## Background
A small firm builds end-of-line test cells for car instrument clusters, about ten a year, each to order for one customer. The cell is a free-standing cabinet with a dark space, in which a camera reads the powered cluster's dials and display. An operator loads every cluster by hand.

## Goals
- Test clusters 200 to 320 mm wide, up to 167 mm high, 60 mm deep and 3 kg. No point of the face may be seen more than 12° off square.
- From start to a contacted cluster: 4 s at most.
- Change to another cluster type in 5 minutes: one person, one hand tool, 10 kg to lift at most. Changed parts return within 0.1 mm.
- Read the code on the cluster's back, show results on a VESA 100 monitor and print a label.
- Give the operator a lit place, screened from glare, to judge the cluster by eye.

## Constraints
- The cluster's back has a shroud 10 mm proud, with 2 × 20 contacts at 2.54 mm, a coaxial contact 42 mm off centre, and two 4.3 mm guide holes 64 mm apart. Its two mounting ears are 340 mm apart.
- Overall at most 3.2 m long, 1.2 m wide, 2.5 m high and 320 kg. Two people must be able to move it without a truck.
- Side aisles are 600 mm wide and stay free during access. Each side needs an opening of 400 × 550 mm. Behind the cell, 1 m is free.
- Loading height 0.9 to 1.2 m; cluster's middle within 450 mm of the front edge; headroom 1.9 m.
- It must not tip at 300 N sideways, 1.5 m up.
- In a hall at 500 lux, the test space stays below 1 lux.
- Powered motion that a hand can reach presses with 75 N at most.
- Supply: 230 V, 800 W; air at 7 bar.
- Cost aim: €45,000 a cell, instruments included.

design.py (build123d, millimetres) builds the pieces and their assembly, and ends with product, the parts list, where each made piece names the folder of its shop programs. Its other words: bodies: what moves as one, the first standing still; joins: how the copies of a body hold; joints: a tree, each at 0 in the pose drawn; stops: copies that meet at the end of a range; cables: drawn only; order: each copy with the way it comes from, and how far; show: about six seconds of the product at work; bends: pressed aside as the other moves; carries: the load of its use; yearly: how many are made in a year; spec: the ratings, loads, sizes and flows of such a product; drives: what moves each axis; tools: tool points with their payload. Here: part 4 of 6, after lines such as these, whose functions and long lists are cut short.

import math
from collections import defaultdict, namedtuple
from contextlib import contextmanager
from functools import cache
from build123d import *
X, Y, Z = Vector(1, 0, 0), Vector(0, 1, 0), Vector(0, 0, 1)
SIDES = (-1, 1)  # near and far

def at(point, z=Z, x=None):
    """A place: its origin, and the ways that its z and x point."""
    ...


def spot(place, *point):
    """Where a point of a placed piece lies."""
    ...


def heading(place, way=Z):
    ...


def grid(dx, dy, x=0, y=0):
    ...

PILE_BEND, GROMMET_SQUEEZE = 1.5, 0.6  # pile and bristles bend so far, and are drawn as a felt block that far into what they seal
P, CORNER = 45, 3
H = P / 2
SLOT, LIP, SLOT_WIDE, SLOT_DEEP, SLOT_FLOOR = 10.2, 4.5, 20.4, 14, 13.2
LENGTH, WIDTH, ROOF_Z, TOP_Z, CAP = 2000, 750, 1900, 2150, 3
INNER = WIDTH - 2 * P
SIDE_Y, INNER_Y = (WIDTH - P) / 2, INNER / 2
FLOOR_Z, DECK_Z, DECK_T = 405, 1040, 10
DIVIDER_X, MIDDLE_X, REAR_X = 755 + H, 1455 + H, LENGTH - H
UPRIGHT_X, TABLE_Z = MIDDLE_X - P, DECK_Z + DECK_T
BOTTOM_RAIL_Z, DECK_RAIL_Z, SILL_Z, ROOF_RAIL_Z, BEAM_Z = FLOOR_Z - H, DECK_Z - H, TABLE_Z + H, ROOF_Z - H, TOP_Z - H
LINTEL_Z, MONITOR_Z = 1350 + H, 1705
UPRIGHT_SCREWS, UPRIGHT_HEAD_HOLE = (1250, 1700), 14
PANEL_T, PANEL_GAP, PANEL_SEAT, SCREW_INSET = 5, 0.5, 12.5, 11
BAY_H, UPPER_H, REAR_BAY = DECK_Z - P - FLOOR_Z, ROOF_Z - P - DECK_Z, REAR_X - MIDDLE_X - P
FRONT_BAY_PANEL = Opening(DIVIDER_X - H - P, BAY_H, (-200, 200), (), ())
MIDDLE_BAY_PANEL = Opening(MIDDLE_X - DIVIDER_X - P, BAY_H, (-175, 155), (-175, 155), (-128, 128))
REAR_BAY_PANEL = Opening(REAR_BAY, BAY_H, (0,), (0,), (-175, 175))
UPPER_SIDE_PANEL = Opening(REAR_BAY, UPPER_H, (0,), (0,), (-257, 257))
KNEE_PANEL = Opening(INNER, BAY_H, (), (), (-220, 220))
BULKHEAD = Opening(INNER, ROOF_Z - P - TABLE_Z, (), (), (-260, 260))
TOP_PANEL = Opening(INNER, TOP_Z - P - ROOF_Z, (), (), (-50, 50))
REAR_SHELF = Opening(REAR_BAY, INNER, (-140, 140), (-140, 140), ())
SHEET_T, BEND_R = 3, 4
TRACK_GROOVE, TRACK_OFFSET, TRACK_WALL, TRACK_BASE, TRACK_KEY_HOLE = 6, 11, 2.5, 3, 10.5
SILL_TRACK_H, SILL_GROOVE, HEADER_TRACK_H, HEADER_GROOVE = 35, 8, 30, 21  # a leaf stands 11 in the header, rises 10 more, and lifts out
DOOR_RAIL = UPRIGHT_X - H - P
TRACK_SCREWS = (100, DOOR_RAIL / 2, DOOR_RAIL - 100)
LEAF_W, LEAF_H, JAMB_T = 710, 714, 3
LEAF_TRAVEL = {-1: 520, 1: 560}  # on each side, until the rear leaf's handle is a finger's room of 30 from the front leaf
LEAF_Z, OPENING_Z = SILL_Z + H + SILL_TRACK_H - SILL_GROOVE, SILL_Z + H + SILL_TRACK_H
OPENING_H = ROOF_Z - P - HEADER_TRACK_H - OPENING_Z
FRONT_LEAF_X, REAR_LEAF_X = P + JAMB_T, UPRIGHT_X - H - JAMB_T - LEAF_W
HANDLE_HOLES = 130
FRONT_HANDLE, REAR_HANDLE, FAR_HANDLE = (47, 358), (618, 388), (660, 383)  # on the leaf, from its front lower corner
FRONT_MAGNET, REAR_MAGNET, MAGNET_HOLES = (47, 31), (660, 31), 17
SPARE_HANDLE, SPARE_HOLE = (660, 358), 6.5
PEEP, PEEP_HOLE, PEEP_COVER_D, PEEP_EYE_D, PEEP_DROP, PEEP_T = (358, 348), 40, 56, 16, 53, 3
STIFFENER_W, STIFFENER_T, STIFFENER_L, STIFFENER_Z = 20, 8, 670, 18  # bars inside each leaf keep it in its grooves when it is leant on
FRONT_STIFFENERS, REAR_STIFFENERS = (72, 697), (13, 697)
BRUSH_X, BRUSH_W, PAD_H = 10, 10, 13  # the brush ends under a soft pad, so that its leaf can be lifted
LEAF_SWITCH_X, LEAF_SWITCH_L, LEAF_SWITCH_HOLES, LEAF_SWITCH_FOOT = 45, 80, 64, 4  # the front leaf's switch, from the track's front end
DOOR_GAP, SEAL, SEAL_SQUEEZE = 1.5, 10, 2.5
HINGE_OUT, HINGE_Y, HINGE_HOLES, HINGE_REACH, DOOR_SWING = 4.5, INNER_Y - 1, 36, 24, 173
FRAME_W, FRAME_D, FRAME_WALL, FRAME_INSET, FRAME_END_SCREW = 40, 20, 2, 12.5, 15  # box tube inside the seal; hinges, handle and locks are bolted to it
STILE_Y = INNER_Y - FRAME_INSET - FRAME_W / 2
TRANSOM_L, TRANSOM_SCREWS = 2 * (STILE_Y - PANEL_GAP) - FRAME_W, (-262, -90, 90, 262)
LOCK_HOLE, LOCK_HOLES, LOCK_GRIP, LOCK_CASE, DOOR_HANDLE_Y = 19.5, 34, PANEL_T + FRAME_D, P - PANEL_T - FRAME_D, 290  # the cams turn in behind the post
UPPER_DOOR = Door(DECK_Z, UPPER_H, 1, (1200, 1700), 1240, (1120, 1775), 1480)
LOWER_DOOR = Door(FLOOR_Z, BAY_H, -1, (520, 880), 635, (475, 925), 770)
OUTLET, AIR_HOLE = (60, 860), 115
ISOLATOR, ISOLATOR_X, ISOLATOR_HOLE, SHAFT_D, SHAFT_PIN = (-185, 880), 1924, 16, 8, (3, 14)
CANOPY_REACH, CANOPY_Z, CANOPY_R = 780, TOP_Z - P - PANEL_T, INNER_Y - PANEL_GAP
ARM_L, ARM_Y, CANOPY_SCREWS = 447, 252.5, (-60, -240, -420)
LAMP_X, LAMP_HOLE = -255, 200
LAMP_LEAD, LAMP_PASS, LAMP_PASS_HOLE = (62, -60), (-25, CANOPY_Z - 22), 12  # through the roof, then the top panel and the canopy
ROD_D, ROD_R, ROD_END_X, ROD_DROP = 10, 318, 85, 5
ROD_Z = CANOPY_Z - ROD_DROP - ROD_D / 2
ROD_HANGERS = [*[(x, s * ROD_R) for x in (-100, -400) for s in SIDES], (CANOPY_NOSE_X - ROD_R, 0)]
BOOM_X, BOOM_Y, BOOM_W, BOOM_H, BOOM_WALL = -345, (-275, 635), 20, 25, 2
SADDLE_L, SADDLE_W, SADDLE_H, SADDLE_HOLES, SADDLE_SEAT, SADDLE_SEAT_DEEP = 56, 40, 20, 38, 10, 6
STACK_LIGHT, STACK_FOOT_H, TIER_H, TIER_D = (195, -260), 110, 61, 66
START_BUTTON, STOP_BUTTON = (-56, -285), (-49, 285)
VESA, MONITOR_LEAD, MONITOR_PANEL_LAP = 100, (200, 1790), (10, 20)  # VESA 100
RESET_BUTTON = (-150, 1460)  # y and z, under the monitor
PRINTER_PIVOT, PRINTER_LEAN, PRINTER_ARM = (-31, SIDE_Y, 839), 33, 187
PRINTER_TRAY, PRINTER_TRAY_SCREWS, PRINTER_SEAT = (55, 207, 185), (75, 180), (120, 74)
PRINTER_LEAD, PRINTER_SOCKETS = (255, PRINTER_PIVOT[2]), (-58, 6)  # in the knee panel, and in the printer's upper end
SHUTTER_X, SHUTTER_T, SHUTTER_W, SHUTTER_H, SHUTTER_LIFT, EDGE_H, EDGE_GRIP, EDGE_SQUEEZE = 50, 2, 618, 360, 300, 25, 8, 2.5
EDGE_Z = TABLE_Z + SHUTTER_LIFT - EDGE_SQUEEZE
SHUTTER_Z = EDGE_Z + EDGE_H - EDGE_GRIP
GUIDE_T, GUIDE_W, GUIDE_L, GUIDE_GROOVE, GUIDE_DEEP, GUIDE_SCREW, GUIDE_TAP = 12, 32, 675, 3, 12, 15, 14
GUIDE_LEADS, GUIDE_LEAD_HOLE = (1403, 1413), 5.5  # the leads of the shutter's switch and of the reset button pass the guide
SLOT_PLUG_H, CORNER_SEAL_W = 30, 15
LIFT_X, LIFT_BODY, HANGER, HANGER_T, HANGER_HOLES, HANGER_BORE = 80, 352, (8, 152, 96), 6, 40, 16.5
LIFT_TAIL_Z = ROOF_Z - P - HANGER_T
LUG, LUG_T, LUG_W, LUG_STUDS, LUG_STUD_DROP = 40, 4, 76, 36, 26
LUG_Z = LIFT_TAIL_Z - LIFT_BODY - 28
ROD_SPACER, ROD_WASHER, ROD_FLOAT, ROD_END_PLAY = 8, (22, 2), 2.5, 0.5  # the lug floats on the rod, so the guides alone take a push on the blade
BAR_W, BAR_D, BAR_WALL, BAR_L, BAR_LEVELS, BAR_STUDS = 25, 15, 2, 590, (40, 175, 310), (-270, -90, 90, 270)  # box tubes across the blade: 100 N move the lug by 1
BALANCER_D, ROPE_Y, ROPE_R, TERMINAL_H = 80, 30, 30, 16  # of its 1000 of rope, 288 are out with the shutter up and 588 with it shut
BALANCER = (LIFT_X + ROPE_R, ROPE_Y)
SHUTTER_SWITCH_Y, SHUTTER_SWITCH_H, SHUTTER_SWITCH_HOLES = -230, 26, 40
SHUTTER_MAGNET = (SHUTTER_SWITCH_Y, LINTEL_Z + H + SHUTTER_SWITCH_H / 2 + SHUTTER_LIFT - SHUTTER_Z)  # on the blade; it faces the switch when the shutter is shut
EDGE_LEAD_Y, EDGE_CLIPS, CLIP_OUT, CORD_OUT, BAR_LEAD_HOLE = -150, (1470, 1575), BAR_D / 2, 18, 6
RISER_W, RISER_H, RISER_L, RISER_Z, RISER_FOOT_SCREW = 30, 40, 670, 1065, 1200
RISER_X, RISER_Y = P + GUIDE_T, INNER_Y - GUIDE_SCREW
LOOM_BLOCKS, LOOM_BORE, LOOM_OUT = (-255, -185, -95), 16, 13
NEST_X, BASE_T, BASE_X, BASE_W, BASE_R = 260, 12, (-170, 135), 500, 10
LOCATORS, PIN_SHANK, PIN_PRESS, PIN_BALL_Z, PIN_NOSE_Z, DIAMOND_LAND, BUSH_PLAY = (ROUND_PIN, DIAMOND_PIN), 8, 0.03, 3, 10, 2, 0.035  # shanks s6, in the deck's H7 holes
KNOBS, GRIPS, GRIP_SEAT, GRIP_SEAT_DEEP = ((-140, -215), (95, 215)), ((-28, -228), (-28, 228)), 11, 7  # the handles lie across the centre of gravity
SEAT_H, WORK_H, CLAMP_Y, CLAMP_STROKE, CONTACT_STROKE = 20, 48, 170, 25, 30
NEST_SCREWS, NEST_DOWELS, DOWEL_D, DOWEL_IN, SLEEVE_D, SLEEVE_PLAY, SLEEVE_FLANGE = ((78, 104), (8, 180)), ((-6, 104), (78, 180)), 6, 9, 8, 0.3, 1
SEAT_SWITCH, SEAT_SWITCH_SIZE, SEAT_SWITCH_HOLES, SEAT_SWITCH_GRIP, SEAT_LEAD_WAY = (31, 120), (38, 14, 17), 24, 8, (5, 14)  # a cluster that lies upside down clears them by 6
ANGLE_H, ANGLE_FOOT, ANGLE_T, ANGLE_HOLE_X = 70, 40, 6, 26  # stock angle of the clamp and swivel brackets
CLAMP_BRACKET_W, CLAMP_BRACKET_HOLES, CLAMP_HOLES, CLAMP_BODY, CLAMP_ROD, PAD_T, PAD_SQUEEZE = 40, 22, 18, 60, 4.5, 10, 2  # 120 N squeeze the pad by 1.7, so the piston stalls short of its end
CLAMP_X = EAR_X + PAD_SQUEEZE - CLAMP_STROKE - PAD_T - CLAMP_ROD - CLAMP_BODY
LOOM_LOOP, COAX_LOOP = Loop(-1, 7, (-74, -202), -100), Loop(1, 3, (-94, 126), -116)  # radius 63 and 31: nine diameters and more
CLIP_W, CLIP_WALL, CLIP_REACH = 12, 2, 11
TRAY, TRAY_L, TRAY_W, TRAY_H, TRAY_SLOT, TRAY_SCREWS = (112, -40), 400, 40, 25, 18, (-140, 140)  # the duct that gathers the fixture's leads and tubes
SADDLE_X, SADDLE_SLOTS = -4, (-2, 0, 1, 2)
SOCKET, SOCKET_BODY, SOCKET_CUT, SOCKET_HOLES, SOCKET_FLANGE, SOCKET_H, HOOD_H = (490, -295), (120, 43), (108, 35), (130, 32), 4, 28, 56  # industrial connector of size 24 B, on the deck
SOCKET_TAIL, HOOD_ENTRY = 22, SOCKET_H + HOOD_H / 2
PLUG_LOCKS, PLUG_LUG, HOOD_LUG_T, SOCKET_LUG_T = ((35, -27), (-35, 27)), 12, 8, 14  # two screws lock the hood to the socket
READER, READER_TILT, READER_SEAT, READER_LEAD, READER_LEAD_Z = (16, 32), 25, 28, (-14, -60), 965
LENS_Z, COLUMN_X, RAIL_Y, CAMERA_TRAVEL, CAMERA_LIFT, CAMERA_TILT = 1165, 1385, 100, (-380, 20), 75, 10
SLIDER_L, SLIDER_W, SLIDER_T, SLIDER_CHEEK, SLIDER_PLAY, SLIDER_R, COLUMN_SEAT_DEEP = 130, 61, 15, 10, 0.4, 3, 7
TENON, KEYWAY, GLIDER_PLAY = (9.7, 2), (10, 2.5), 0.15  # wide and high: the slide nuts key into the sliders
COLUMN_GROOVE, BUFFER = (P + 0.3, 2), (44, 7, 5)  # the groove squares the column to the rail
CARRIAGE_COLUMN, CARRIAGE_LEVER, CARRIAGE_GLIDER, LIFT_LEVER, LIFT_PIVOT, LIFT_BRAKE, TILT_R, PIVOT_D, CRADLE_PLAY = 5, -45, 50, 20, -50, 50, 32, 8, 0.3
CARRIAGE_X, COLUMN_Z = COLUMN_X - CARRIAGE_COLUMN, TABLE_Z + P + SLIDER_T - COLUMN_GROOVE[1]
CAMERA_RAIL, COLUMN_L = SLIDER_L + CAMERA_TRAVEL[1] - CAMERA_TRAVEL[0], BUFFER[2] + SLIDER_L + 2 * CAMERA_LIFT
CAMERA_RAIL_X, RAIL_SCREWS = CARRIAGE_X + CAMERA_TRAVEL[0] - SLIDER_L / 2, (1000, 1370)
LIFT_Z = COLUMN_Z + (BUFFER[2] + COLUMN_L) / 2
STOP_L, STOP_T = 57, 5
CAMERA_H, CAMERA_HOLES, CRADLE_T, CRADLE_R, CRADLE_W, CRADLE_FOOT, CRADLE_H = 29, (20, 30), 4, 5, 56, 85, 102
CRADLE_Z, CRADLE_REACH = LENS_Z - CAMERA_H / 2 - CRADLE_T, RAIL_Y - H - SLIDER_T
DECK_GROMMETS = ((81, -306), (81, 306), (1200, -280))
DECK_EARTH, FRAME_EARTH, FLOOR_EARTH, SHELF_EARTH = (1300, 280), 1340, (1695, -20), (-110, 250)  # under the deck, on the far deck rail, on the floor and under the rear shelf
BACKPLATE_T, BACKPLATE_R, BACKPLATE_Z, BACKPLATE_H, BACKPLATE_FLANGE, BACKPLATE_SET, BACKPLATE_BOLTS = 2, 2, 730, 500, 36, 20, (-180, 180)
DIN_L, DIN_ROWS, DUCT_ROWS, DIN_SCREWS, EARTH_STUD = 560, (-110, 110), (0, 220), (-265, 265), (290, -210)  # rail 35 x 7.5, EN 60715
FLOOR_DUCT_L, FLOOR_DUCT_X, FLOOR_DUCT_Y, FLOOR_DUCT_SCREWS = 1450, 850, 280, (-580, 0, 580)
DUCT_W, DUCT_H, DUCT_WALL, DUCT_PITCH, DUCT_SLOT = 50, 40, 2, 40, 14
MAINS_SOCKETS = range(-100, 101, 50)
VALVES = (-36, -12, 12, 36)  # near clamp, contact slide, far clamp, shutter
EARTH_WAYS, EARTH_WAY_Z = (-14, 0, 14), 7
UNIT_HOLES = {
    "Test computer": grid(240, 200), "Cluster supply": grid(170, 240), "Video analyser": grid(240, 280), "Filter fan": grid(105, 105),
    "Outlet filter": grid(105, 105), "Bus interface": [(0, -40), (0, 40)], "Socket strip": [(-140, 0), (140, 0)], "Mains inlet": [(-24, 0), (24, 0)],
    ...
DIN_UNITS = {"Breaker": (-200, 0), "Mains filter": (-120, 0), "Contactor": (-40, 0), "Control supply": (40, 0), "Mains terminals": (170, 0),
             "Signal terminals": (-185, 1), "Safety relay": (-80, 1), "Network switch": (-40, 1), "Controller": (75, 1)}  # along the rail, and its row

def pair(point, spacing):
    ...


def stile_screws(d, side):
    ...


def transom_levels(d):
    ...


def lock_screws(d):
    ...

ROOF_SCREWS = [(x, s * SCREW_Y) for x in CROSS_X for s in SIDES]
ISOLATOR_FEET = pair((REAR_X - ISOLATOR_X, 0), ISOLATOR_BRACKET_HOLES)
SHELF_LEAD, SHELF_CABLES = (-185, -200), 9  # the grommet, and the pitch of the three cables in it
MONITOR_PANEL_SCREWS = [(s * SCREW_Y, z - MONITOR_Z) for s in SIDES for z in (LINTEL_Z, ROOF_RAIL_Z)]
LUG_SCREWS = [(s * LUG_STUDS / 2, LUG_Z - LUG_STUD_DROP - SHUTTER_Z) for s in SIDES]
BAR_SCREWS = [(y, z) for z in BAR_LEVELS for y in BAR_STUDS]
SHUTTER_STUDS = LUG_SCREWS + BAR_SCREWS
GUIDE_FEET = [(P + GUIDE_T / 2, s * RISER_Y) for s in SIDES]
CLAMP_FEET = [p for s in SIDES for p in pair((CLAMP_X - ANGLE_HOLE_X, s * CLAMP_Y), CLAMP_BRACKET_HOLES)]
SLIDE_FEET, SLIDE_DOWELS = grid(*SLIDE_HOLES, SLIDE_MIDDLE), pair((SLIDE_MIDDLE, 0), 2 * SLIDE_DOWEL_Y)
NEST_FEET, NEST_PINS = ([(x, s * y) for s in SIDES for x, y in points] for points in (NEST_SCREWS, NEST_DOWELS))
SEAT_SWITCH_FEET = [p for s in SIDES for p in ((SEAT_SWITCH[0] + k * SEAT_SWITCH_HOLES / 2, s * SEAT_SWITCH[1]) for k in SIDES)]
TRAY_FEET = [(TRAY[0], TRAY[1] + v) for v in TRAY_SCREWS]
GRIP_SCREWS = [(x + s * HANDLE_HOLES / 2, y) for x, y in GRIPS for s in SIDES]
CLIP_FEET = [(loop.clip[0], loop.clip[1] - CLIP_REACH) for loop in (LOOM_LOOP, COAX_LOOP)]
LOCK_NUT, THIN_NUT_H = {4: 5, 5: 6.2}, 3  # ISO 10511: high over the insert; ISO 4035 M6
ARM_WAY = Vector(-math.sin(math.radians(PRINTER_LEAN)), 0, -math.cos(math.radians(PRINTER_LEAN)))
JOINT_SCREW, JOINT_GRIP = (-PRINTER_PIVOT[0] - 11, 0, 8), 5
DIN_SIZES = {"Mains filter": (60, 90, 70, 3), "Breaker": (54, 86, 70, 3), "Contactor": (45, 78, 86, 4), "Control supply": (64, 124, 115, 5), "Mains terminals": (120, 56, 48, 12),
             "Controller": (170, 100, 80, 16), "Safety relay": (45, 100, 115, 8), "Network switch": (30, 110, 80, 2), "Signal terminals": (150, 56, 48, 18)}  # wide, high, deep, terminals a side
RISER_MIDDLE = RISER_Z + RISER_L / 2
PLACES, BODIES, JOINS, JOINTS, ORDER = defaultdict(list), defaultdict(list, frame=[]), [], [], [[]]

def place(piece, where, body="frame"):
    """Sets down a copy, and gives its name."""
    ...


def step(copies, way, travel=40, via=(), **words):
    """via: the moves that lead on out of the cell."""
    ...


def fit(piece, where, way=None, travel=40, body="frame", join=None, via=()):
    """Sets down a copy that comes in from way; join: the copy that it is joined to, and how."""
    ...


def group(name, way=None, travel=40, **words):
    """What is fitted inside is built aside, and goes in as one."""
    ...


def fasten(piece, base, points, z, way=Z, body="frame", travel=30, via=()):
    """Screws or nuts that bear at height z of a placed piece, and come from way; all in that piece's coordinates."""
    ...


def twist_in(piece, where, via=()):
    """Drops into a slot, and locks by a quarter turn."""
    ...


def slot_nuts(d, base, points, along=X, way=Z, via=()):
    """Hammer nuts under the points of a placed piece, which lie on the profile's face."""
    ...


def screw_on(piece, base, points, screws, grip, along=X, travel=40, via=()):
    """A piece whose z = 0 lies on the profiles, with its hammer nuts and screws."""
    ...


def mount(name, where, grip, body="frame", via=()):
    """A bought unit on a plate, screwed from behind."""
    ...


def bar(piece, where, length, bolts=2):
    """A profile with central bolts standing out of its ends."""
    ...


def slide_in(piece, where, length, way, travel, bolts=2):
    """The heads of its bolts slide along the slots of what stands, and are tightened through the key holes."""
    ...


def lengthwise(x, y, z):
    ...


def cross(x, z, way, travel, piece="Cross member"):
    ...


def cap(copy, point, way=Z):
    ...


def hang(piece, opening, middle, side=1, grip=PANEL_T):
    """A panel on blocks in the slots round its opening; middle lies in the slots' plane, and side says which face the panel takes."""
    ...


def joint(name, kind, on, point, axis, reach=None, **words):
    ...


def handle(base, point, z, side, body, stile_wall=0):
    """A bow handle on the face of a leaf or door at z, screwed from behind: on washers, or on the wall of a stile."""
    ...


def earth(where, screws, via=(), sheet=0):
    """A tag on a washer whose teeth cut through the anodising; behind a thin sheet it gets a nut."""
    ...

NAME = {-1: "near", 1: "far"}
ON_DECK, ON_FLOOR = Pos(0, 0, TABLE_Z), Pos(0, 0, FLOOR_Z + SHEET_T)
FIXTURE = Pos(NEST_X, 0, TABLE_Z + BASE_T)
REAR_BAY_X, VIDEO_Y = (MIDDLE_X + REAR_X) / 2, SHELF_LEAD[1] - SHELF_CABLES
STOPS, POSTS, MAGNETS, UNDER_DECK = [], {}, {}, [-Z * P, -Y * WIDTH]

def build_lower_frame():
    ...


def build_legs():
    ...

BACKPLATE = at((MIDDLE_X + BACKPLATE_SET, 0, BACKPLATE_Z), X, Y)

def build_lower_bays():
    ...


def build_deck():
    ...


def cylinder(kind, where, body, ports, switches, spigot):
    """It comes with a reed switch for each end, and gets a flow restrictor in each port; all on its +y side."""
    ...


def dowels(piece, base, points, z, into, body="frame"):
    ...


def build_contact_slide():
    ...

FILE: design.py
def build_fixture():
    with group("fixture", Z):
        base = fit("Fixture base", FIXTURE)
        for piece, locator in zip(("Locating bush", "Diamond pin bush"), LOCATORS):  # dowels (m6) and bushes (n6) go into H7 holes, and are drawn at their nominal size
            fit(piece, FIXTURE * Pos(*locator.point, -BASE_T), Z, join=(base, "press"))
        for piece, loop in (("Loom clip", LOOM_LOOP), ("Coax clip", COAX_LOOP)):
            fit(piece, FIXTURE * Pos(*loop.clip), Z)
        fasten("Button screw M5x12", FIXTURE, CLIP_FEET, CLIP_WALL)
        for point in GRIPS:
            fit("Bow handle", FIXTURE * at((*point, 0), Z, Y), Z)
        fasten("Cap screw M6x16", FIXTURE, GRIP_SCREWS, GRIP_SEAT_DEEP - BASE_T, -Z)
        dowels("Nest dowel", FIXTURE, NEST_PINS, -DOWEL_IN, base)
        dowels("Slide dowel", FIXTURE, SLIDE_DOWELS, -DOWEL_IN, base)
        for s in SIDES:
            fit("Seat switch", FIXTURE * Pos(SEAT_SWITCH[0], s * SEAT_SWITCH[1]), Z)
        fasten("Cap screw M5x16", FIXTURE, SEAT_SWITCH_FEET, SEAT_SWITCH_GRIP)
        for s in SIDES:
            fit(f"{NAME[s].title()} nest", FIXTURE, Z)
        fasten("Nest sleeve", FIXTURE, NEST_FEET, 0)
        fasten("Cap screw M5x30", FIXTURE, NEST_FEET, SEAT_H + SLEEVE_FLANGE, travel=40)
        for s in SIDES:
            name, bracket = f"{NAME[s]} clamp", FIXTURE * Pos(CLAMP_X, s * CLAMP_Y) * Rot(0, 0, 180)
            where = FIXTURE * at((CLAMP_X, s * CLAMP_Y, WORK_H), X, Y)
            with group(name, Z):
                cylinder("Clamp", where, name, [(0, 14.5, z) for z in (6, CLAMP_BODY - 6)], [(0, 10.5, z) for z in (21, CLAMP_BODY - 21)], -s * X)
                fit("Clamp pad", where * Pos(0, 0, CLAMP_BODY + CLAMP_ROD), X, body=name)
                fit("Clamp bracket", bracket, -X)
                fasten("Cap screw M4x14", where, grid(CLAMP_HOLES, CLAMP_HOLES), -ANGLE_T, -Z)
            joint(name, "slide", "frame", spot(where, 0, 0, CLAMP_BODY), X, (0, CLAMP_STROKE))
        fasten("Cap screw M5x16", FIXTURE, CLAMP_FEET, ANGLE_T)
        for k in SADDLE_SLOTS:
            fit("Cable saddle", FIXTURE * Pos(SADDLE_X, k * DUCT_PITCH), Z, join=(base, "glue"))
        build_contact_slide()
        fit("Fixture duct", tray := FIXTURE * at((*TRAY, 0), Z, Y), Z)
        fasten("Button screw M5x12", FIXTURE, TRAY_FEET, DUCT_WALL, travel=40)
        fit("Fixture duct lid", tray, Z)
    fasten("Star knob", FIXTURE, KNOBS, 0)
    fit("Fixture plug", ON_DECK * Pos(*SOCKET), Z)
    fasten("Cap screw M5x20", ON_DECK * Pos(*SOCKET), PLUG_LOCKS, SOCKET_H + HOOD_LUG_T, travel=HOOD_H + 20)
    fit("Instrument cluster", FIXTURE, Z, 70, join=("Near nest-1", "rests"))
    JOINS.append(["Instrument cluster-1", "Far nest-1", "rests"])


CAMERA = Pos(COLUMN_X, 0, LENS_Z - CAMERA_H / 2)


def build_camera_stand():
    rail, carriage = lengthwise(CAMERA_RAIL_X, RAIL_Y, TABLE_Z + H), Pos(CARRIAGE_X, RAIL_Y, TABLE_Z + P)
    column, slide = Pos(COLUMN_X, RAIL_Y, COLUMN_Z), at((COLUMN_X, RAIL_Y - H, LIFT_Z), -Y, Z)
    cradle = at((COLUMN_X, CRADLE_REACH, CRADLE_Z), Z, -Y)
    with group("camera stand", Z):
        fit("Camera rail", rail)
        slot_nuts(8, ON_DECK, [(x, RAIL_Y) for x in RAIL_SCREWS], X, -Z)
        fit("Slide nut", carriage * Pos(CARRIAGE_LEVER, 0, -LIP), X, 160, "camera travel")
        fit("Slot glider", carriage * Pos(CARRIAGE_GLIDER, 0, -LIP - GLIDER_PLAY), X, 60, "camera travel")
        for z, way in ((0, -Z), (CAMERA_RAIL, Z)):
            fit("End stop", stop := rail * at((0, 0, z), way), heading(stop))
            fasten("Central bolt", stop, [(0, 0)], STOP_T)
        with group("camera column", Z):
            fit("Camera carriage", carriage, body="camera travel")
            fit("Camera column", column, Z, body="camera travel")
            fasten("Central bolt", carriage, [(CARRIAGE_COLUMN, 0)], COLUMN_SEAT_DEEP, -Z, "camera travel", 45)
            fit("Slide buffer", column * Pos(0, BUFFER[1] / 2 + 0.5 - SLIDER_W / 2), -Y, body="camera travel", join=("Camera carriage-1", "glue"))
            for u in (LIFT_LEVER, LIFT_BRAKE):
                fit("Slide nut", slide * Pos(u, 0, -LIP), Z, COLUMN_L / 2 + 20 - u, "camera height")
            fit("End stop", stop := column * Pos(0, 0, COLUMN_L) * Rot(0, 0, -90), Z, body="camera travel")
            fasten("Central bolt", stop, [(0, 0)], STOP_T, body="camera travel")
            fit("Height slide", slide, -Y, body="camera height")
            fit("Clamping lever", slide * Pos(LIFT_LEVER, 0, SLIDER_T) * Rot(0, 0, -90), -Y, body="camera height")
            fit("Brake spring", slide * Pos(LIFT_BRAKE, 0, SLIDER_T), -Y, body="camera height")  # it draws the upper nut against the lips, so the head stays when the lever is loose
            fasten("Shoulder screw 10x25", slide, [(LIFT_BRAKE, 0)], TENON[1], body="camera height", travel=50)
            with group("camera head", -Y):
                fit("Camera cradle", cradle, body="camera tilt")
                fit("Camera", CAMERA, Z, body="camera tilt")
                fasten("Button screw M3x8", cradle, grid(*CAMERA_HOLES, CRADLE_REACH), 0, -Z, "camera tilt")
                fit("Lens", CAMERA * at((-30, 0, CAMERA_H / 2), -X, -Y), -X, body="camera tilt")
            fasten("Shoulder screw 8x4", slide, [(LIFT_PIVOT, 0)], SLIDER_T, body="camera height")
            fasten("Star knob", slide, [(LIFT_PIVOT + TILT_R, 0)], SLIDER_T + CRADLE_T, body="camera height")
        fit("Clamping lever", carriage * Pos(CARRIAGE_LEVER, 0, SLIDER_T) * Rot(0, 0, 135), Z, body="camera travel")
        fasten("Button screw M8x25", carriage, [(CARRIAGE_GLIDER, 0)], SLIDER_T, body="camera travel")
    fasten("Button screw M8x20", Pos(0, 0, DECK_Z), [(x, RAIL_Y) for x in RAIL_SCREWS], 0, -Z, via=UNDER_DECK)
    joint("camera travel", "slide", "frame", carriage.position, X, CAMERA_TRAVEL, holds_by=["Slide nut-1", "Camera rail-1"])
    joint("camera height", "slide", "camera travel", slide.position, Z, (-CAMERA_LIFT, CAMERA_LIFT), holds_by=["Slide nut-2", "Camera column-1"])
    joint("camera tilt", "hinge", "camera height", spot(slide, LIFT_PIVOT, 0, SLIDER_T + CRADLE_T / 2), Y, (-CAMERA_TILT, CAMERA_TILT), holds_by=["Star knob-3", "Camera cradle-1"])
    for name, end, copies in (("camera travel", CAMERA_TRAVEL[0], ("Camera carriage-1", "End stop-1")), ("camera travel", CAMERA_TRAVEL[1], ("Camera carriage-1", "End stop-2")),
                              ("camera height", -CAMERA_LIFT, ("Height slide-1", "Slide buffer-1")), ("camera height", CAMERA_LIFT, ("Height slide-1", "End stop-3")),
                              *[("camera tilt", s * CAMERA_TILT, ("Camera cradle-1", "Star knob-3")) for s in SIDES]):
        STOPS.append({"joint": name, "at": end, "between": copies})


def sliding_leaf(s, front):
    """The front leaf runs in the outer groove, the rear leaf in the inner one. Gives the place of its stops."""
    name, y = f"{NAME[s]} {'front' if front else 'rear'} leaf", s * (SIDE_Y + (TRACK_OFFSET if front else -TRACK_OFFSET))
    x, travel = (FRONT_LEAF_X, LEAF_TRAVEL[s]) if front else (REAR_LEAF_X, -LEAF_TRAVEL[s])
    base = at((x, y + PANEL_T / 2, LEAF_Z), -Y, X)
    outside, inside = (PANEL_T, 0) if s < 0 else (0, PANEL_T)
    with group(name, Z):
        sheet = fit("Front leaf" if front else name.capitalize(), base, body=name)
        handle(base, FRONT_HANDLE if front else REAR_HANDLE if s < 0 else FAR_HANDLE, outside, -s, name)
        MAGNETS[name] = at(spot(base, *(FRONT_MAGNET if front else REAR_MAGNET), inside), -s * Y, X)
        for u in FRONT_STIFFENERS if front else REAR_STIFFENERS:  # on foam tape, which takes up the unlike expansion
            fit("Leaf stiffener", Pos(x + u, y - s * (PANEL_T + STIFFENER_T) / 2, LEAF_Z + STIFFENER_Z), -s * Y, body=name, join=(sheet, "glue"))
        if not front:
            fit("Brush seal", Pos(x + BRUSH_X, s * (SIDE_Y + PILE_BEND / 2), OPENING_Z + 1), s * Y, body=name, join=(sheet, "glue"))
        if not front and s < 0:
            for point in pair(SPARE_HANDLE, HANDLE_HOLES):
                fit("Hole plug", base * Pos(*point, PANEL_T), -Y, body=name, join=(sheet, "press"))
            eye = base * Pos(PEEP[0], PEEP[1] + PEEP_DROP, PANEL_T)
            fit("Peep cover", eye * Pos(0, 0, 0.1), -Y, body="peep cover")
            fasten("Shoulder screw 6x3", eye, [(0, 0)], 0, body=name)
            fasten("Lock nut M4", eye, [(0, 0)], -PANEL_T, -Z, name)
            joint("peep cover", "hinge", name, spot(eye, 0, 0, PEEP_T / 2), Y, holds_by="hand")
    end = (x + travel + (LEAF_W + 10 if front else -10), y)
    stop = fit("Leaf stop", Pos(*end, LEAF_Z), Z, join=(f"Sill track-{len(PLACES['Sill track'])}", "glue"))
    joint(name, "slide", "frame", (x + LEAF_W / 2, y, LEAF_Z), X, sorted((0, travel)), lifts_off=True)
    STOPS.append({"joint": name, "at": travel, "between": [sheet, stop]})
    return end


def door_frame(s):
    """Sill, header and upright with the tracks and both leaves."""
    y, points = s * SIDE_Y, [(0, 0, z) for z in TRACK_SCREWS]

    def lay_track(piece, z, way):
        where = at((P, y, z), X, way.cross(X))
        slot_nuts(5, where, points, Z, Y)
        copy = fit(piece, where, way)
        fasten("Button screw M5x12", where, [(0, TRACK_BASE, u) for u in TRACK_SCREWS], 0, Y, travel=50)
        return copy

    switch, switch_screws = at((P + LEAF_SWITCH_X, y, OPENING_Z), Z, s * X), [(k * LEAF_SWITCH_HOLES / 2, 0) for k in SIDES]
    bar("Sill", lengthwise(P, y, SILL_Z), DOOR_RAIL)
    slot_nuts(5, switch * Pos(0, 0, -SILL_TRACK_H), switch_screws)
    lay_track("Sill track", SILL_Z + H, Z)
    ends = [sliding_leaf(s, False)]
    fit("Front leaf switch", switch, Z)
    fasten("Button screw M5x50", switch, switch_screws, LEAF_SWITCH_FOOT, travel=90)
    ends.append(sliding_leaf(s, True))
    with group(f"{NAME[s]} header", Z):
        bar("Header", lengthwise(P, y, ROOF_RAIL_Z), DOOR_RAIL)
        upper, lip = lay_track("Header track", ROOF_RAIL_Z - H, -Z), OPENING_Z + OPENING_H
        for end in ends:
            fit("Header stop", Pos(*end, lip), -Z, join=(upper, "glue"))
        fit("Pile pad", Pos(REAR_LEAF_X + BRUSH_X, y, lip - PAD_H - PILE_BEND), -Z, join=(upper, "glue"))
    POSTS["upright", s] = fit("Door upright", Pos(UPRIGHT_X, y, TABLE_Z), Z, ROOF_Z - TABLE_Z + P)


def build_upper_frame():
    for s in SIDES:
        slot_nuts(8, Pos(MIDDLE_X - H, s * SIDE_Y), [(0, 0, z) for z in UPRIGHT_SCREWS], Z, -X)
    with group("door frames", Z, TOP_Z - TABLE_Z + P):
        door_frame(-1)
        cross(DIVIDER_X, ROOF_RAIL_Z, -X, DIVIDER_X + P)
        with group("far door frame", X, DIVIDER_X + P):
            door_frame(1)
    for s in SIDES:
        half = (JAMB_T + PILE_BEND) / 2
        for x, y, way, post in ((P + half, SIDE_Y + TRACK_OFFSET, s * Y, "front"), (UPRIGHT_X - H - half, SIDE_Y - TRACK_OFFSET, -s * Y, "upright")):
            fit("Jamb seal", Pos(x, s * y, OPENING_Z), way, 15, join=(POSTS[post, s], "glue"))
        fasten("Cap screw M8x40", Pos(UPRIGHT_X - H + SLOT_DEEP, s * SIDE_Y), [(0, 0, z) for z in UPRIGHT_SCREWS], 0, -X, travel=60)
        screw_on("Rear leaf switch", at((UPRIGHT_X, s * INNER_Y, LEAF_Z + REAR_MAGNET[1]), -s * Y, X), [(0, 0)], "Cap screw M5x20", 12, Y)
    for name, magnet in MAGNETS.items():
        fit("Leaf magnet", magnet, Z, P, name, via=[heading(magnet) * P, Z * UPPER_H])
        fasten("Button screw M4x12", magnet, pair((0, 0), MAGNET_HOLES), -PANEL_T, -Z, name)
    POSTS["lintel"] = cross(H, LINTEL_Z, Z, TOP_Z - LINTEL_Z + P)
    screw_on("Shutter switch", Pos(H, SHUTTER_SWITCH_Y, LINTEL_Z + H), pair((0, 0), SHUTTER_SWITCH_HOLES), "Cap screw M5x20", 12, Y)
    for plug_z, z in ((LINTEL_Z + H, MONITOR_Z), (ROOF_Z - P - SLOT_PLUG_H, ROOF_RAIL_Z)):
        for s in SIDES:
            fit("Slot plug", at((H, s * SIDE_Y, plug_z), Z, -s * X), Z, TOP_Z - plug_z + P, join=(POSTS["front", s], "glue"))
        cross(H, z, Z, TOP_Z - z + P)
    for x in (MIDDLE_X, REAR_X):
        cross(x, ROOF_RAIL_Z, Z, 2 * P)
    for post, x in (("upright", UPRIGHT_X), ("middle", MIDDLE_X), ("rear", REAR_X)):
        for s in SIDES:
            cap(POSTS[post, s], (x, s * SIDE_Y, ROOF_Z - CAP))


LIFT = at((LIFT_X, 0, LIFT_TAIL_Z), -Z, Y)

def build_shutter():
    hanger, guide_screws = at((0, 0, LIFT_TAIL_Z + HANGER_T), -Z, X), [(0, s * RISER_Y, z) for s in SIDES for z in (LINTEL_Z, MONITOR_Z)]
    back = SHUTTER_X + SHUTTER_T
    fit("Shutter seal", Pos((P + SHUTTER_X + PILE_BEND) / 2, 0, LINTEL_Z + 7), X, join=(POSTS["lintel"], "glue"))
    for s in SIDES:
        fit("Corner seal", Pos(P + SEAL_SQUEEZE - CORNER_SEAL_W / 2, s * (INNER_Y - SEAL / 2), TABLE_Z), -s * Y, 15, join=(POSTS["front", s], "glue"))
    slot_nuts(5, Pos(P, 0), guide_screws, Y, X)
    slot_nuts(8, hanger, pair((H, 0), HANGER_HOLES), Y)
    with group("shutter", X, 50):
        sheet = fit("Shutter", base := at((SHUTTER_X, 0, SHUTTER_Z), X, Y), body="shutter")
        step(studs := [place("Clinch stud", base * Pos(*p), "shutter") for p in SHUTTER_STUDS], -X, 30)
        JOINS.extend([stud, sheet, "press"] for stud in studs)
        for z in (SHUTTER_Z + level for level in BAR_LEVELS):
            tube = fit("Shutter bar", at((back + BAR_D / 2, -BAR_L / 2, z), Y, Z), X, body="shutter")
            for s in SIDES if z < EDGE_CLIPS[-1] else ():
                fit("Bar grommet", at((back + CLIP_OUT, EDGE_LEAD_Y, z + s * BAR_W / 2), s * Z), s * Z, 10, "shutter", (tube, "press"))
        fasten("Lock nut M4", base, BAR_SCREWS, SHUTTER_T + BAR_WALL, body="shutter")
        fit("Shutter lug", at((back, 0, LUG_Z), -Z, X), X, body="shutter")
        fasten("Lock nut M4", base, LUG_SCREWS, SHUTTER_T + LUG_T, body="shutter")
        fit("Rope terminal", rope_end := Pos(LIFT_X, ROPE_Y, LUG_Z), Z, body="shutter")
        fasten("Lock nut M4", rope_end, [(0, 0)], -LUG_T, -Z, "shutter")
        fit("Shutter magnet", magnet := base * at((*SHUTTER_MAGNET, SHUTTER_T), Z, Y), X, body="shutter")
        fasten("Button screw M4x8", magnet, pair((0, 0), MAGNET_HOLES), -SHUTTER_T, -Z, "shutter")
        fit("Sensing edge", Pos(SHUTTER_X + SHUTTER_T / 2, 0, EDGE_Z), -Z, body="shutter", join=(sheet, "glue"))
        for z in EDGE_CLIPS:
            fit("Cable clip", at((back, EDGE_LEAD_Y, z), X, Z), X, body="shutter", join=(sheet, "glue"))
        for s in SIDES:
            fit("Shutter guide", Pos(P + GUIDE_T / 2, s * INNER_Y, TABLE_Z) * Rot(0, 0, 90 - s * 90), s * Y)
        with group("shutter cylinder", Z):
            cylinder("Shutter", LIFT, "shutter", [(0, 10, z) for z in (7, LIFT_BODY - 7)], [(0, 10, z) for z in (26, 26 + SHUTTER_LIFT)], -X)
            for piece, z in (("Thin nut M6", ROD_WASHER[1] + THIN_NUT_H), ("Rod washer", ROD_WASHER[1]), ("Rod spacer", 0)):
                fasten(piece, Pos(LIFT_X, 0, LUG_Z + ROD_END_PLAY), [(0, 0)], z, -Z, "shutter")
            fit("Cylinder hanger", hanger, Z)
            fasten("Cylinder nut", hanger, [(LIFT_X, 0)], 0, -Z)
            mount("Shutter balancer", at((*BALANCER, LIFT_TAIL_Z), -Z, X), HANGER_T)
        for piece, z in (("Rod washer", 0), ("Nut M6", -ROD_WASHER[1])):  # the two nuts lock each other through the spacer, and leave the lug free
            fasten(piece, Pos(LIFT_X, 0, LUG_Z - LUG_T), [(0, 0)], z, -Z, "shutter", 12)
    fasten("Button screw M5x20", Pos(0, 0, DECK_Z), GUIDE_FEET, 0, -Z, via=UNDER_DECK)
    fasten("Button screw M8x16", hanger, pair((H, 0), HANGER_HOLES), HANGER_T)
    risers = [at((RISER_X, s * RISER_Y, RISER_MIDDLE), X, Z) for s in SIDES]
    step([place("Riser trunking", riser) for riser in risers], X, 20)
    fasten("Cap screw M5x25", Pos(RISER_X + DUCT_WALL, 0), guide_screws, 0, X, travel=70)
    fasten("Button screw M5x12", Pos(RISER_X + DUCT_WALL, 0), [(0, s * RISER_Y, RISER_FOOT_SCREW) for s in SIDES], 0, X, travel=55)
    step([place("Riser lid", riser) for riser in risers], X, 20)
    for y in LOOM_BLOCKS:
        twist_in("Loom block", at((P, y, ROOF_RAIL_Z), X, Y))
    joint("shutter", "slide", "frame", spot(LIFT, 0, 0, LIFT_BODY), Z, (-SHUTTER_LIFT, 0))


PRINTER = at(PRINTER_PIVOT, Y.cross(ARM_WAY), ARM_WAY)
MONITOR = at((0, 0, MONITOR_Z), -X, -Y)


def build_front():
    slot_nuts(5, MONITOR, MONITOR_PANEL_SCREWS)
    with group("monitor", -X):
        front = fit("Monitor panel", MONITOR)
        fit("Cable grommet", at((0, *MONITOR_LEAD), X), X, join=(front, "press"))
        fit("Monitor", MONITOR * Pos(0, 0, SHEET_T), -X)
        fasten("Button screw M4x12", MONITOR, grid(VESA, VESA), 0, -Z)
        fit("Reset button", reset := at((-SHEET_T, *RESET_BUTTON), -X), -X)
        fasten("Button nut", reset, [(0, 0)], -SHEET_T, -Z)
    fasten("Button screw M5x12", MONITOR, MONITOR_PANEL_SCREWS, SHEET_T)
    knee = hang("Knee panel", KNEE_PANEL, at((H, 0, FLOOR_Z + BAY_H / 2), X, Y), -1)
    fit("Cable grommet", at((H - PANEL_SEAT - PANEL_T, *PRINTER_LEAD), -X), -X, join=(knee, "press"))
    fit("Lead grommet", at((H - PANEL_SEAT - PANEL_T, READER_LEAD[1], READER_LEAD_Z), -X), -X, join=(knee, "press"))
    pivot = Pos(*PRINTER_PIVOT)
    slot_nuts(8, pivot, [(-PRINTER_PIVOT[0], 0, JOINT_SCREW[2])], Z, -X)
    with group("printer arm", -X):
        fit("Pivot joint", pivot)
        cap(fit("Printer arm", PRINTER * at((H, 0, 0), X, Y), ARM_WAY), spot(PRINTER, H + PRINTER_ARM, 0, 0), ARM_WAY)
        fasten("Central bolt", PRINTER, [(H - JOINT_GRIP, 0, 0)], 0, -X, travel=80)
    fasten("Cap screw M8x20", pivot, [JOINT_SCREW], 0, -X, travel=70)
    screw_on("Printer tray", PRINTER * Pos(0, 0, H), [(u, 0) for u in PRINTER_TRAY_SCREWS], "Button screw M5x12", SHEET_T)
    mount("Label printer", PRINTER * Pos(*PRINTER_SEAT, H + SHEET_T), SHEET_T)


def build_top():
    roof = Pos(0, 0, ROOF_Z)
    slot_nuts(5, roof, ROOF_SCREWS, Y)
    with group("roof", Z, TOP_Z - ROOF_Z + P):
        sheet = fit("Roof", roof)
        mount("Stack light foot", foot := roof * Pos(*STACK_LIGHT, PANEL_T), PANEL_T)
        for k, name in enumerate(("Green tier", "Yellow tier", "Red tier", "Stack light cap")):
            fit(name, foot * Pos(0, 0, STACK_FOOT_H + k * TIER_H), Z)
        fit("Lead grommet", roof * Pos(*LAMP_LEAD, PANEL_T), Z, join=(sheet, "press"))
    fasten("Button screw M5x16", roof, ROOF_SCREWS, PANEL_T)
    with group("top beam", Z, 2 * P):
        bar("Front beam", at((H, -INNER_Y, BEAM_Z), Y, Z), INNER)
        for s in SIDES:  # keys take the canopy's moment into the posts
            step([place("Twist key", at((H, s * INNER_Y, BEAM_Z), -s * Y, k * Z)) for k in SIDES], s * Y, 20)
        for s in SIDES:
            cap(slide_in("Canopy arm", at((0, s * ARM_Y, BEAM_Z), -X, Z), ARM_L, s * Y, INNER_Y - ARM_Y + P, bolts=1), (-ARM_L, s * ARM_Y, BEAM_Z), -X)
    hang("Top panel", TOP_PANEL, at((H, 0, ROOF_Z + TOP_PANEL.height / 2), X, Y), -1)
    canopy, screws = Pos(0, 0, CANOPY_Z), [(x, s * ARM_Y) for x in CANOPY_SCREWS for s in SIDES]
    slot_nuts(5, canopy * Pos(0, 0, PANEL_T), screws, X, -Z)
    with group("canopy", -X, ROD_END_X + 10):
        sheet = fit("Canopy", canopy)
        fit("Canopy lamp", canopy * Pos(LAMP_X, 0), -Z, join=(sheet, "snap"))
        step([place("Rail spacer", canopy * Pos(*p, -ROD_DROP)) for p in ROD_HANGERS], -Z)
        fit("Curtain rail", Pos(0, 0, ROD_Z), -Z)
        fasten("Button screw M4x18", canopy, ROD_HANGERS, PANEL_T)
    fasten("Button screw M5x16", canopy, screws, 0, -Z, travel=P, via=[-X * CANOPY_REACH])
    for s in SIDES:
        screw_on("Boom saddle", Pos(BOOM_X, s * ARM_Y, TOP_Z), [(d * SADDLE_HOLES / 2, 0) for d in SIDES], "Cap screw M5x25", SADDLE_H - SADDLE_SEAT_DEEP)
    fit("Boom", at((BOOM_X, BOOM_Y[0], TOP_Z + SADDLE_H + BOOM_H / 2), Y, X), Z)
    fasten("Button screw M5x12", Pos(BOOM_X, 0, TOP_Z + SADDLE_H), pair((0, 0), 2 * ARM_Y), BOOM_WALL, travel=P)
    for s in SIDES:
        cap(POSTS["front", s], (H, s * SIDE_Y, TOP_Z - CAP))


def build_rear_compartment():
    hang("Bulkhead", BULKHEAD, at((MIDDLE_X, 0, TABLE_Z + BULKHEAD.height / 2), X, Y))
    middle = Pos(REAR_BAY_X, 0, DECK_RAIL_Z)
    shelf = hang("Rear shelf", REAR_SHELF, middle, grip=SHEET_T)
    mount("Video analyser", middle * Pos(0, 0, PANEL_SEAT + SHEET_T), SHEET_T, via=UNDER_DECK)
    earth(middle * at((*SHELF_EARTH, PANEL_SEAT), -Z), "Button screw M5x12", UNDER_DECK, SHEET_T)
    fit("Cable grommet", middle * Pos(*SHELF_LEAD, PANEL_SEAT + SHEET_T), Z, join=(shelf, "press"))


def build_isolator():
    bracket, out = at((ISOLATOR_X, ISOLATOR[0], DECK_Z - P), -Z, X), [X * 4 * P]
    slot_nuts(5, bracket, ISOLATOR_FEET, Y, via=out)
    with group("isolator", -Z, 20, via=out):
        fit("Isolator bracket", bracket)
        fit("Isolator", switch := at((ISOLATOR_X, *ISOLATOR), -X, -Y), -X, 2 * P)
        fasten("Button screw M5x12", switch, UNIT_HOLES["Isolator"], -SHEET_T, -Z)
    fasten("Button screw M5x12", bracket, ISOLATOR_FEET, SHEET_T, via=out)


def build_side_panels():
    for s in SIDES:
        for piece, opening, x, z in (("Front bay panel", FRONT_BAY_PANEL, P, FLOOR_Z), ("Middle bay panel", MIDDLE_BAY_PANEL, DIVIDER_X + H, FLOOR_Z),
                                     ("Rear bay panel", REAR_BAY_PANEL, MIDDLE_X + H, FLOOR_Z), ("Upper side panel", UPPER_SIDE_PANEL, MIDDLE_X + H, DECK_Z)):
            middle = at((x + opening.width / 2, s * SIDE_Y, z + opening.height / 2), -Y, X)
            if opening.bottom:
                hang(piece, opening, middle, -s)
                continue
            for u in opening.top:  # magnets keep the lower edge of the front bay's panel
                magnet = twist_in("Panel magnet", where := at(spot(middle, u, -opening.height / 2), Z, s * X))
                JOINS.append([fit("Strike plate", where, s * Y, join=(magnet, "magnet")), f"{piece}-{len(PLACES[piece]) + 1}", "glue"])
            hang(piece, opening, middle, -s)


def rear_door(name, d):
    """A sheet on a frame of box tube, with two locks on one key."""
    sheet, s, level = at((LENGTH - PANEL_T, 0, d.z), X, Y), d.hinge_side, name.split()[0].title()
    hinges, frame_x = [Pos(LENGTH + HINGE_OUT, s * HINGE_Y, z) * Rot(90 - s * 90, 0, 0) for z in d.hinges], LENGTH - PANEL_T - FRAME_D / 2
    post_holes, door_holes = ([(-HINGE_OUT, y, k * HINGE_HOLES / 2) for k in SIDES] for y in (SIDE_Y - HINGE_Y, -HINGE_REACH))
    frame_screws = [(y, z - d.z) for y, z in [*stile_screws(d, -1), *stile_screws(d, 1), *[(y, z) for y in TRANSOM_SCREWS for z in transom_levels(d)]]]
    fit(f"{name.capitalize()} seal", sheet * Pos(0, d.height / 2, SEAL_SQUEEZE - SEAL), X, join=(POSTS["rear", s], "glue"))  # it sticks to both posts and both members
    for hinge in hinges:
        slot_nuts(5, hinge, post_holes, Z, X)
    with group(name, X, 80):
        fit(f"{level} lock stile", at((frame_x, -s * STILE_Y, d.z + FRAME_INSET), Z, Y), body=name)
        step([place("Lock spacer", at((LENGTH - PANEL_T, *p), -X), name) for p in lock_screws(d)], X)
        fit(name.capitalize(), sheet, X, body=name)
        fit(f"{level} hinge stile", at((frame_x, s * STILE_Y, d.z + FRAME_INSET), Z, Y), -X, body=name)
        step([place("Door transom", at((frame_x, -TRANSOM_L / 2, z), Y, -Z), name) for z in transom_levels(d)], -X)
        fasten("Button screw M5x16", sheet, frame_screws, PANEL_T, body=name)
        fasten("Lock nut M5", sheet, frame_screws, -FRAME_WALL, -Z, name)
        for hinge in hinges:
            step([place("Hinge post leaf", hinge), place("Hinge door leaf", hinge, name)], X)
            fasten("Button screw M5x20", hinge * Pos(2.5, 0), door_holes, 0, X, name)
            for piece, grip in (("Washer", PANEL_T + FRAME_WALL), ("Lock nut M5", PANEL_T + FRAME_WALL + 1)):
                fasten(piece, hinge * Pos(-grip, 0), door_holes, 0, -X, name)
        handle(sheet, (-s * DOOR_HANDLE_Y, d.handle - d.z), PANEL_T, 1, name, FRAME_WALL)
        if d is LOWER_DOOR:
            fit("Isolator handle", knob := at((LENGTH, *ISOLATOR), X, Y), X, body=name)
            fasten("Button nut", knob, [(0, 0)], -PANEL_T, -Z, name)
            mount("Outlet filter", at((LENGTH - PANEL_T, *OUTLET), -X, -Y), PANEL_T, name)
    for hinge in hinges:
        fasten("Button screw M5x12", hinge * Pos(2.5, 0), post_holes, 0, X)
    locks = {f"{name} {which} lock": z for which, z in zip(("bottom", "top"), d.locks)}
    joint(name, "hinge", "frame", hinges[0].position, s * Z, (0, DOOR_SWING), after=dict.fromkeys(locks, 90))
    for lock, z in locks.items():
        case = at((LENGTH - LOCK_GRIP, -s * STILE_Y, z), X, -s * Y)
        step(parts := [place("Lock case", case, name), place("Lock cam", case, lock)], -X, 2 * P, via=[-s * Y * WIDTH / 2])
        fasten("Button screw M5x35", case, pair((0, 0), LOCK_HOLES), LOCK_GRIP, body=name, travel=45)
        joint(lock, "hinge", name, case.position, X, (0, 90), holds_by=parts)


build_lower_frame()
build_legs()
build_lower_bays()
build_deck()
build_fixture()
build_camera_stand()
build_upper_frame()
build_shutter()
build_front()
build_rear_compartment()
build_top()
build_isolator()
rear_door("upper door", UPPER_DOOR)
rear_door("lower door", LOWER_DOOR)
build_side_panels()


# ---------------------------------------------------------------- cables and air tubes

CABLES, LANES, BEND = [], defaultdict(int), 3.5  # bends have a radius of so many diameters
MAINS, SIGNAL, DATA, EARTH, TUBE = "black rubber", "#77777a plastic", "#6a3d9a plastic", "#9acd32 plastic", "#2a8fe0 plastic"
CAMERA_GROMMET, UNDER_SOCKET = DECK_GROMMETS[2], Vector(*SOCKET, TABLE_Z - SOCKET_TAIL)
OVER_BACKPLATE, UNDER_UNITS, OVER_DUCT = DECK_Z - P - 7.5, BACKPLATE_Z + DIN_ROWS[0] - 110, FLOOR_Z + 120  # levels at which cables cross
DROP_Y = DIN_L / 2 + 30  # they run down beside the rails and ducts
TUBE_Z, LEAD_Z, LOOM_Z = 7, 10.5, 14.5  # over the fixture's base


def run(d, *route, body="frame", bend=BEND):
    """Straight runs with round corners. Between two points, letters name the axes that the run follows in turn."""
    corners, axes = [], ""
    for item in route:
        if isinstance(item, str):
            axes = item
            continue
        goal = Vector(item)
        for axis in ({"x": X, "y": Y, "z": Z}[letter] for letter in axes):
            corners.append(corners[-1] + axis * (goal - corners[-1]).dot(axis))
        corners, axes = [*corners, goal], ""
    corners = [b for a, b in zip([None, *corners], corners) if a is None or (b - a).length > 0.01]
    ways = [(b - a).normalized() for a, b in zip(corners, corners[1:])]
    points = [(corners[0], ways[0])]
    for corner, before, after in zip(corners[1:], ways, ways[1:]):
        reach = bend * d * math.tan(math.radians(before.get_angle(after)) / 2)
        points += [(corner - before * reach, before), (corner + after * reach, after)] if reach > 0.01 else []
    points.append((corners[-1], ways[-1]))
    return [[body, list(p), list(way)] for k, (p, way) in enumerate(points) if not k or (p - points[k - 1][0]).length > 0.01]


def cable(d, finish, *route, moving=(), **words):
    """moving: its first stretch, on another body; a free loop leads from there to the route."""
    CABLES.append({"d": d, "finish": finish, "through": [*moving, *run(d, *route, **words)]})


def on(piece, *point, copy=1):
    return spot(PLACES[piece][copy - 1], *point)


def lane(*key):
    """Counts the cables that share a way."""
    LANES[key] += 1
    return LANES[key] - 1


def in_grommet(grommet, z):
    turn = math.radians(45 * lane(grommet))
    return Vector(grommet[0] + 10 * math.cos(turn), grommet[1] + 10 * math.sin(turn), z)


def in_floor_duct(s, x):
    k = lane("floor", s)
    return Vector(x, s * FLOOR_DUCT_Y + 7.2 * (k % 6 - 2.5), FLOOR_Z + 15 + 7 * (k // 6))


def in_riser(s, column, row):
    """A lane up through the deck's grommet and the trunking behind a guide: under the deck, and over the trunking."""
    return [Vector(DECK_GROMMETS[0][0] + 6 * (column - 2), s * (RISER_Y - 7.5 * row), z) for z in (600, RISER_Z + RISER_L + 25)]


def in_loom(k, riser, y):
    """From the near trunking up to the roof member, and along it through the loom blocks to y."""
    x, z = P + LOOM_OUT + 5 * math.cos(k * math.pi / 3), ROOF_RAIL_Z + 5 * math.sin(k * math.pi / 3)
    return *riser, (x, riser[1].Y, z - 50), (x, riser[1].Y, z), Vector(x, y, z)


def in_plate_duct(row, thick=False):
    """A thick cable takes the middle lane, to have room for its bend."""
    return BACKPLATE_Z + DUCT_ROWS[row] + (0 if thick else 7 * (lane("plate", row) % 5 - 2))


def terminal(name, side, slot=0):
    """On the upper (1) or lower (-1) face of a unit on the backplate, in line with a slot of the duct."""
    u, row = DIN_UNITS[name]
    column, k = divmod(lane(name, side, slot), 4)
    return spot(BACKPLATE, DUCT_PITCH * (round(u / DUCT_PITCH) + slot) + 4.5 * column, DIN_ROWS[row] + side * DIN_SIZES[name][1] / 2, 14 + 7 * k + 3.5 * column)


def link(d, finish, start, end, z):
    cable(d, finish, start, (start.X, start.Y, z), (end.X, end.Y, z), end)


def outgoing(start, x, thick=False):
    """From a terminal along the lower duct of the backplate, down beside it, and along the near floor duct to x."""
    end = in_floor_duct(-1, x)
    return start, "zy", (start.X, -DROP_Y, in_plate_duct(0, thick)), (start.X, end.Y, end.Z), end


def to_analyser(shift):
    """From under the deck over the backplate, and up through the rear shelf."""
    return (REAR_BAY_X + SHELF_LEAD[0], SHELF_LEAD[1] + shift, OVER_BACKPLATE), "zyx", on("Video analyser", -145, -120 + 2 * shift, 55 + shift)


def behind_computer(x, z):
    """A socket in the computer's back, and the point where its cable has cleared the shelf."""
    return on("Test computer", x, 130, z), on("Test computer", x, 195, z)


def wire_mains():
    cable(8, MAINS, on("Mains inlet", 31, 0, 30), "xz", on("Isolator", -15, -25, 30))  # live and neutral pass the floor's clamp to the isolator, and back; nothing crosses a hinge
    cable(8, MAINS, on("Isolator", 15, -25, 30), "zx", on("Cord clamp", -15, 0, 30), "xz", terminal("Breaker", -1))
    to_terminals, from_inlet, to_floor = (on("Earth bar", x, 0, EARTH_WAY_Z) for x in EARTH_WAYS)
    cable(3.5, EARTH, on("Mains inlet", 0, 17, EARTH_WAY_Z), from_inlet)
    cable(3.5, EARTH, to_terminals, "yxz", terminal("Mains terminals", -1, -1))
    link(6, MAINS, terminal("Breaker", 1), terminal("Mains filter", 1), in_plate_duct(0, thick=True))
    link(6, MAINS, terminal("Mains filter", -1), terminal("Mains terminals", -1), UNDER_UNITS)
    link(6, MAINS, terminal("Mains terminals", -1, -1), terminal("Control supply", -1), UNDER_UNITS + 10)
    cable(8, MAINS, terminal("Mains terminals", -1, 1), "zx", on("Socket strip", 160, -5, 20))
    floor, plate, deck, frame, shelf = (spot(where, -21, 0, 0.5) for where in PLACES["Earth tag"])
    cable(3.5, EARTH, to_floor, (to_floor.X, floor.Y, floor.Z + 3), floor)
    cable(3.5, EARTH, start := terminal("Mains terminals", 1), "zy", (start.X, DROP_Y, in_plate_duct(0)), "xzy", shelf - X * 35 - Z * 4, shelf)
    cable(3.5, EARTH, start := terminal("Mains terminals", -1, 1), (start.X, start.Y, plate.Z), plate - Y * 25, plate)
    for tag in (deck, frame):
        start = terminal("Mains terminals", 1, 1)
        cable(3.5, EARTH, start, "zy", (start.X, DROP_Y, in_plate_duct(0)), "zx", (MIDDLE_X - 2 * P, DROP_Y, OVER_BACKPLATE), tag + X * 20 - Z * 3, tag)
    printer, monitor, computer, supply, analyser = (on("Mains plug", 0, 0, 22, copy=k + 1) for k in range(len(MAINS_SOCKETS)))
    cable(7, MAINS, computer, "zy", on("Test computer", 0, 130, 100))
    cable(7, MAINS, supply, (supply.X, supply.Y, OVER_DUCT), (end := on("Cluster supply", 90, 150, 60)) + Y * (supply.Y - end.Y), end)
    cable(7, MAINS, analyser, "zyx", *to_analyser(SHELF_CABLES))
    for d, finish, start, shift in ((6, MAINS, (printer,), 3.5), (4, DATA, behind_computer(-130, 50), -3.5)):
        duct, y, (x, *_) = in_floor_duct(1, 140), PRINTER_LEAD[0] + shift, start[-1]
        end = on("Label printer", PRINTER_SOCKETS[0], SIDE_Y - PRINTER_SEAT[1] - y, PRINTER_SOCKETS[1])
        cable(d, finish, *start, "zy", (x, duct.Y, OVER_DUCT), "zx", duct, (duct.X, y, PRINTER_LEAD[1]), end - ARM_WAY * ((PRINTER_LEAD[1] - end.Z) / -ARM_WAY.Z), end)
    for d, finish, start, shift in ((7, MAINS, (monitor,), 5), (6, DATA, behind_computer(-75, 50), -5)):
        (rise, _), z, (x, *_) = in_riser(1, 3 if shift > 0 else 1, 1), MONITOR_LEAD[1] + shift, start[-1]
        duct = in_floor_duct(1, rise.X)
        cable(d, finish, *start, "zy", (x, duct.Y, OVER_DUCT), "zx", duct, rise, "zyx", (-20, MONITOR_LEAD[0], z), (-20, 165, z))


def wire_controls():
    for start, end in ((("Control supply", 1), ("Signal terminals", -1, 2)), (("Signal terminals", -1, 2), ("Contactor", 1)), (("Safety relay", -1), ("Contactor", 1)), (("Contactor", 1), ("Controller", -1, -2))):
        link(5, SIGNAL, terminal(*start), terminal(*end), in_plate_duct(0))
    for d, slot, name in ((7, -1, "Controller"), (5, 0, "Safety relay"), (5, 1, "Network switch")):
        link(d, SIGNAL, terminal("Signal terminals", 1, slot), terminal(name, 1), in_plate_duct(1, d > 6))
    link(5, DATA, terminal("Network switch", 1), terminal("Controller", 1, -1), in_plate_duct(1))
    fan = on("Filter fan", 0, -62, 0)
    route = outgoing(terminal("Signal terminals", -1, -1), fan.X)
    cable(4, SIGNAL, *route, (fan.X, fan.Y, route[-1].Z))
    for s, button, source in ((-1, START_BUTTON, "Controller"), (1, STOP_BUTTON, "Safety relay")):
        x, bend, centre = 145 + 5 * s, Vector(-15, s * ARM_Y, DECK_RAIL_Z), Vector(*button, DECK_Z - 13)
        cable(4.5, SIGNAL, *outgoing(terminal(source, -1), x), (x, -FLOOR_DUCT_Y - 20, 900), "yzx", bend, centre - (centre - bend).normalized() * 11)
    over_roof, over_canopy = ROOF_Z + 28, CANOPY_Z + 16
    to_lamp = ((*LAMP_LEAD, over_roof), "xz", (H + 3, LAMP_LEAD[1], LAMP_PASS[1]), "xz", (LAMP_PASS[0], LAMP_LEAD[1], over_canopy), (LAMP_X + 80, LAMP_LEAD[1], over_canopy))
    riser = in_riser(-1, 3, 0)
    cable(6, SIGNAL, *outgoing(terminal("Signal terminals", -1, 1), riser[0].X), *riser, (*STACK_LIGHT, 1865), on("Stack light foot", 0, 0, STACK_FOOT_H - 25))
    riser = in_riser(-1, 1, 1)
    cable(5, SIGNAL, *outgoing(terminal("Signal terminals", -1, 1), riser[0].X), *in_loom(0, riser, LAMP_LEAD[1]), *to_lamp)
    for k, (d, source, end) in enumerate(((7, ("Controller", -1, 1), on("Valve block", VALVES[2], 70, 42)), (4, ("Safety relay", -1), on("Guard valve", 14, 55, 21)),
                                          (4, ("Controller", -1, 1), on("Pressure switch", 0, 15, 18)), (4, ("Safety relay", -1), on("Dump valve", -14, 55, 21)))):
        route = outgoing(terminal(*source), 560 + 12 * k, d > 6)
        cable(d, SIGNAL, *route, (route[-1].X, route[-1].Y, 840 + 15 * k), "yxz", end)


def wire_guards():
    y, switch, floor = INNER_Y - 6, LEAF_Z + REAR_MAGNET[1] - 12.5, SILL_Z - SLOT_WIDE / 2 + 2.2
    rise = in_grommet(CAMERA_GROMMET, 600)
    cable(4, SIGNAL, *outgoing(terminal("Safety relay", -1), rise.X), rise, "zxyz", (UPRIGHT_X - 30, -y, TABLE_Z + 35), (UPRIGHT_X - 30, -y, switch))
    cable(4, SIGNAL, (UPRIGHT_X - 10, -y, switch), "zx", (MIDDLE_X + 5, -y, TABLE_Z + 3), "yxz", (UPRIGHT_X - 10, y, switch))
    for s in SIDES:  # the lead from the rear switch to the front one lies in the sill's slot
        rear, front, inside = UPRIGHT_X - 55, P + LEAF_SWITCH_X + 25, s * (INNER_Y + LIP + 2.5)
        in_slot = [(x, inside, z) for x, z in ((rear - 50, SILL_Z), (rear - 90, floor), (front + 90, floor), (front + 50, SILL_Z))]
        cable(4, SIGNAL, (rear, s * y, switch), (rear, s * y, SILL_Z), *in_slot, (front, s * (INNER_Y - 15), SILL_Z), "zy", (front, s * (SIDE_Y - 22), OPENING_Z + 20))
    switch, reset = on("Shutter switch", 6, -30, GUIDE_LEADS[0] - LINTEL_Z - H), on("Reset button", 0, 0, -20)
    over_switch = (reset.X + 14, SHUTTER_SWITCH_Y - 55, GUIDE_LEADS[1]), (reset.X + 14, SHUTTER_SWITCH_Y, reset.Z), "yx", reset
    for column, z, x, route in ((1, GUIDE_LEADS[0], switch.X, (switch,)), (2, GUIDE_LEADS[1], reset.X + 14, over_switch)):
        rise, _ = in_riser(-1, column, 0)
        cable(4, SIGNAL, *outgoing(terminal("Safety relay", -1), rise.X), rise, "zx", (x, rise.Y, z), *route)
    # The sensing edge's lead runs up the blade through its bars and clips, and goes on to the roof member as a coiled cord, drawn straight
    start, riser = Vector(SHUTTER_X + SHUTTER_T + 2, EDGE_LEAD_Y, EDGE_Z + EDGE_H), in_riser(-1, 4, 0)
    lead_x, cord_x = SHUTTER_X + SHUTTER_T + CLIP_OUT, SHUTTER_X + SHUTTER_T + CLIP_OUT + CORD_OUT
    on_blade = run(3, start, *[(x, start.Y, z) for x, z in ((lead_x, start.Z + 14), (lead_x, EDGE_CLIPS[-1] + 12), (cord_x, EDGE_CLIPS[-1] + 37), (cord_x, EDGE_CLIPS[-1] + 50))], body="shutter")
    first, _, corner, down, end = outgoing(terminal("Safety relay", -1), riser[0].X)
    loom = in_loom(4, riser, EDGE_LEAD_Y)
    cable(3, SIGNAL, (cord_x, start.Y, loom[-1].Z - 50), (cord_x, start.Y, loom[-1].Z - 35), *loom[::-1], end, down, corner, "yz", first, moving=on_blade)
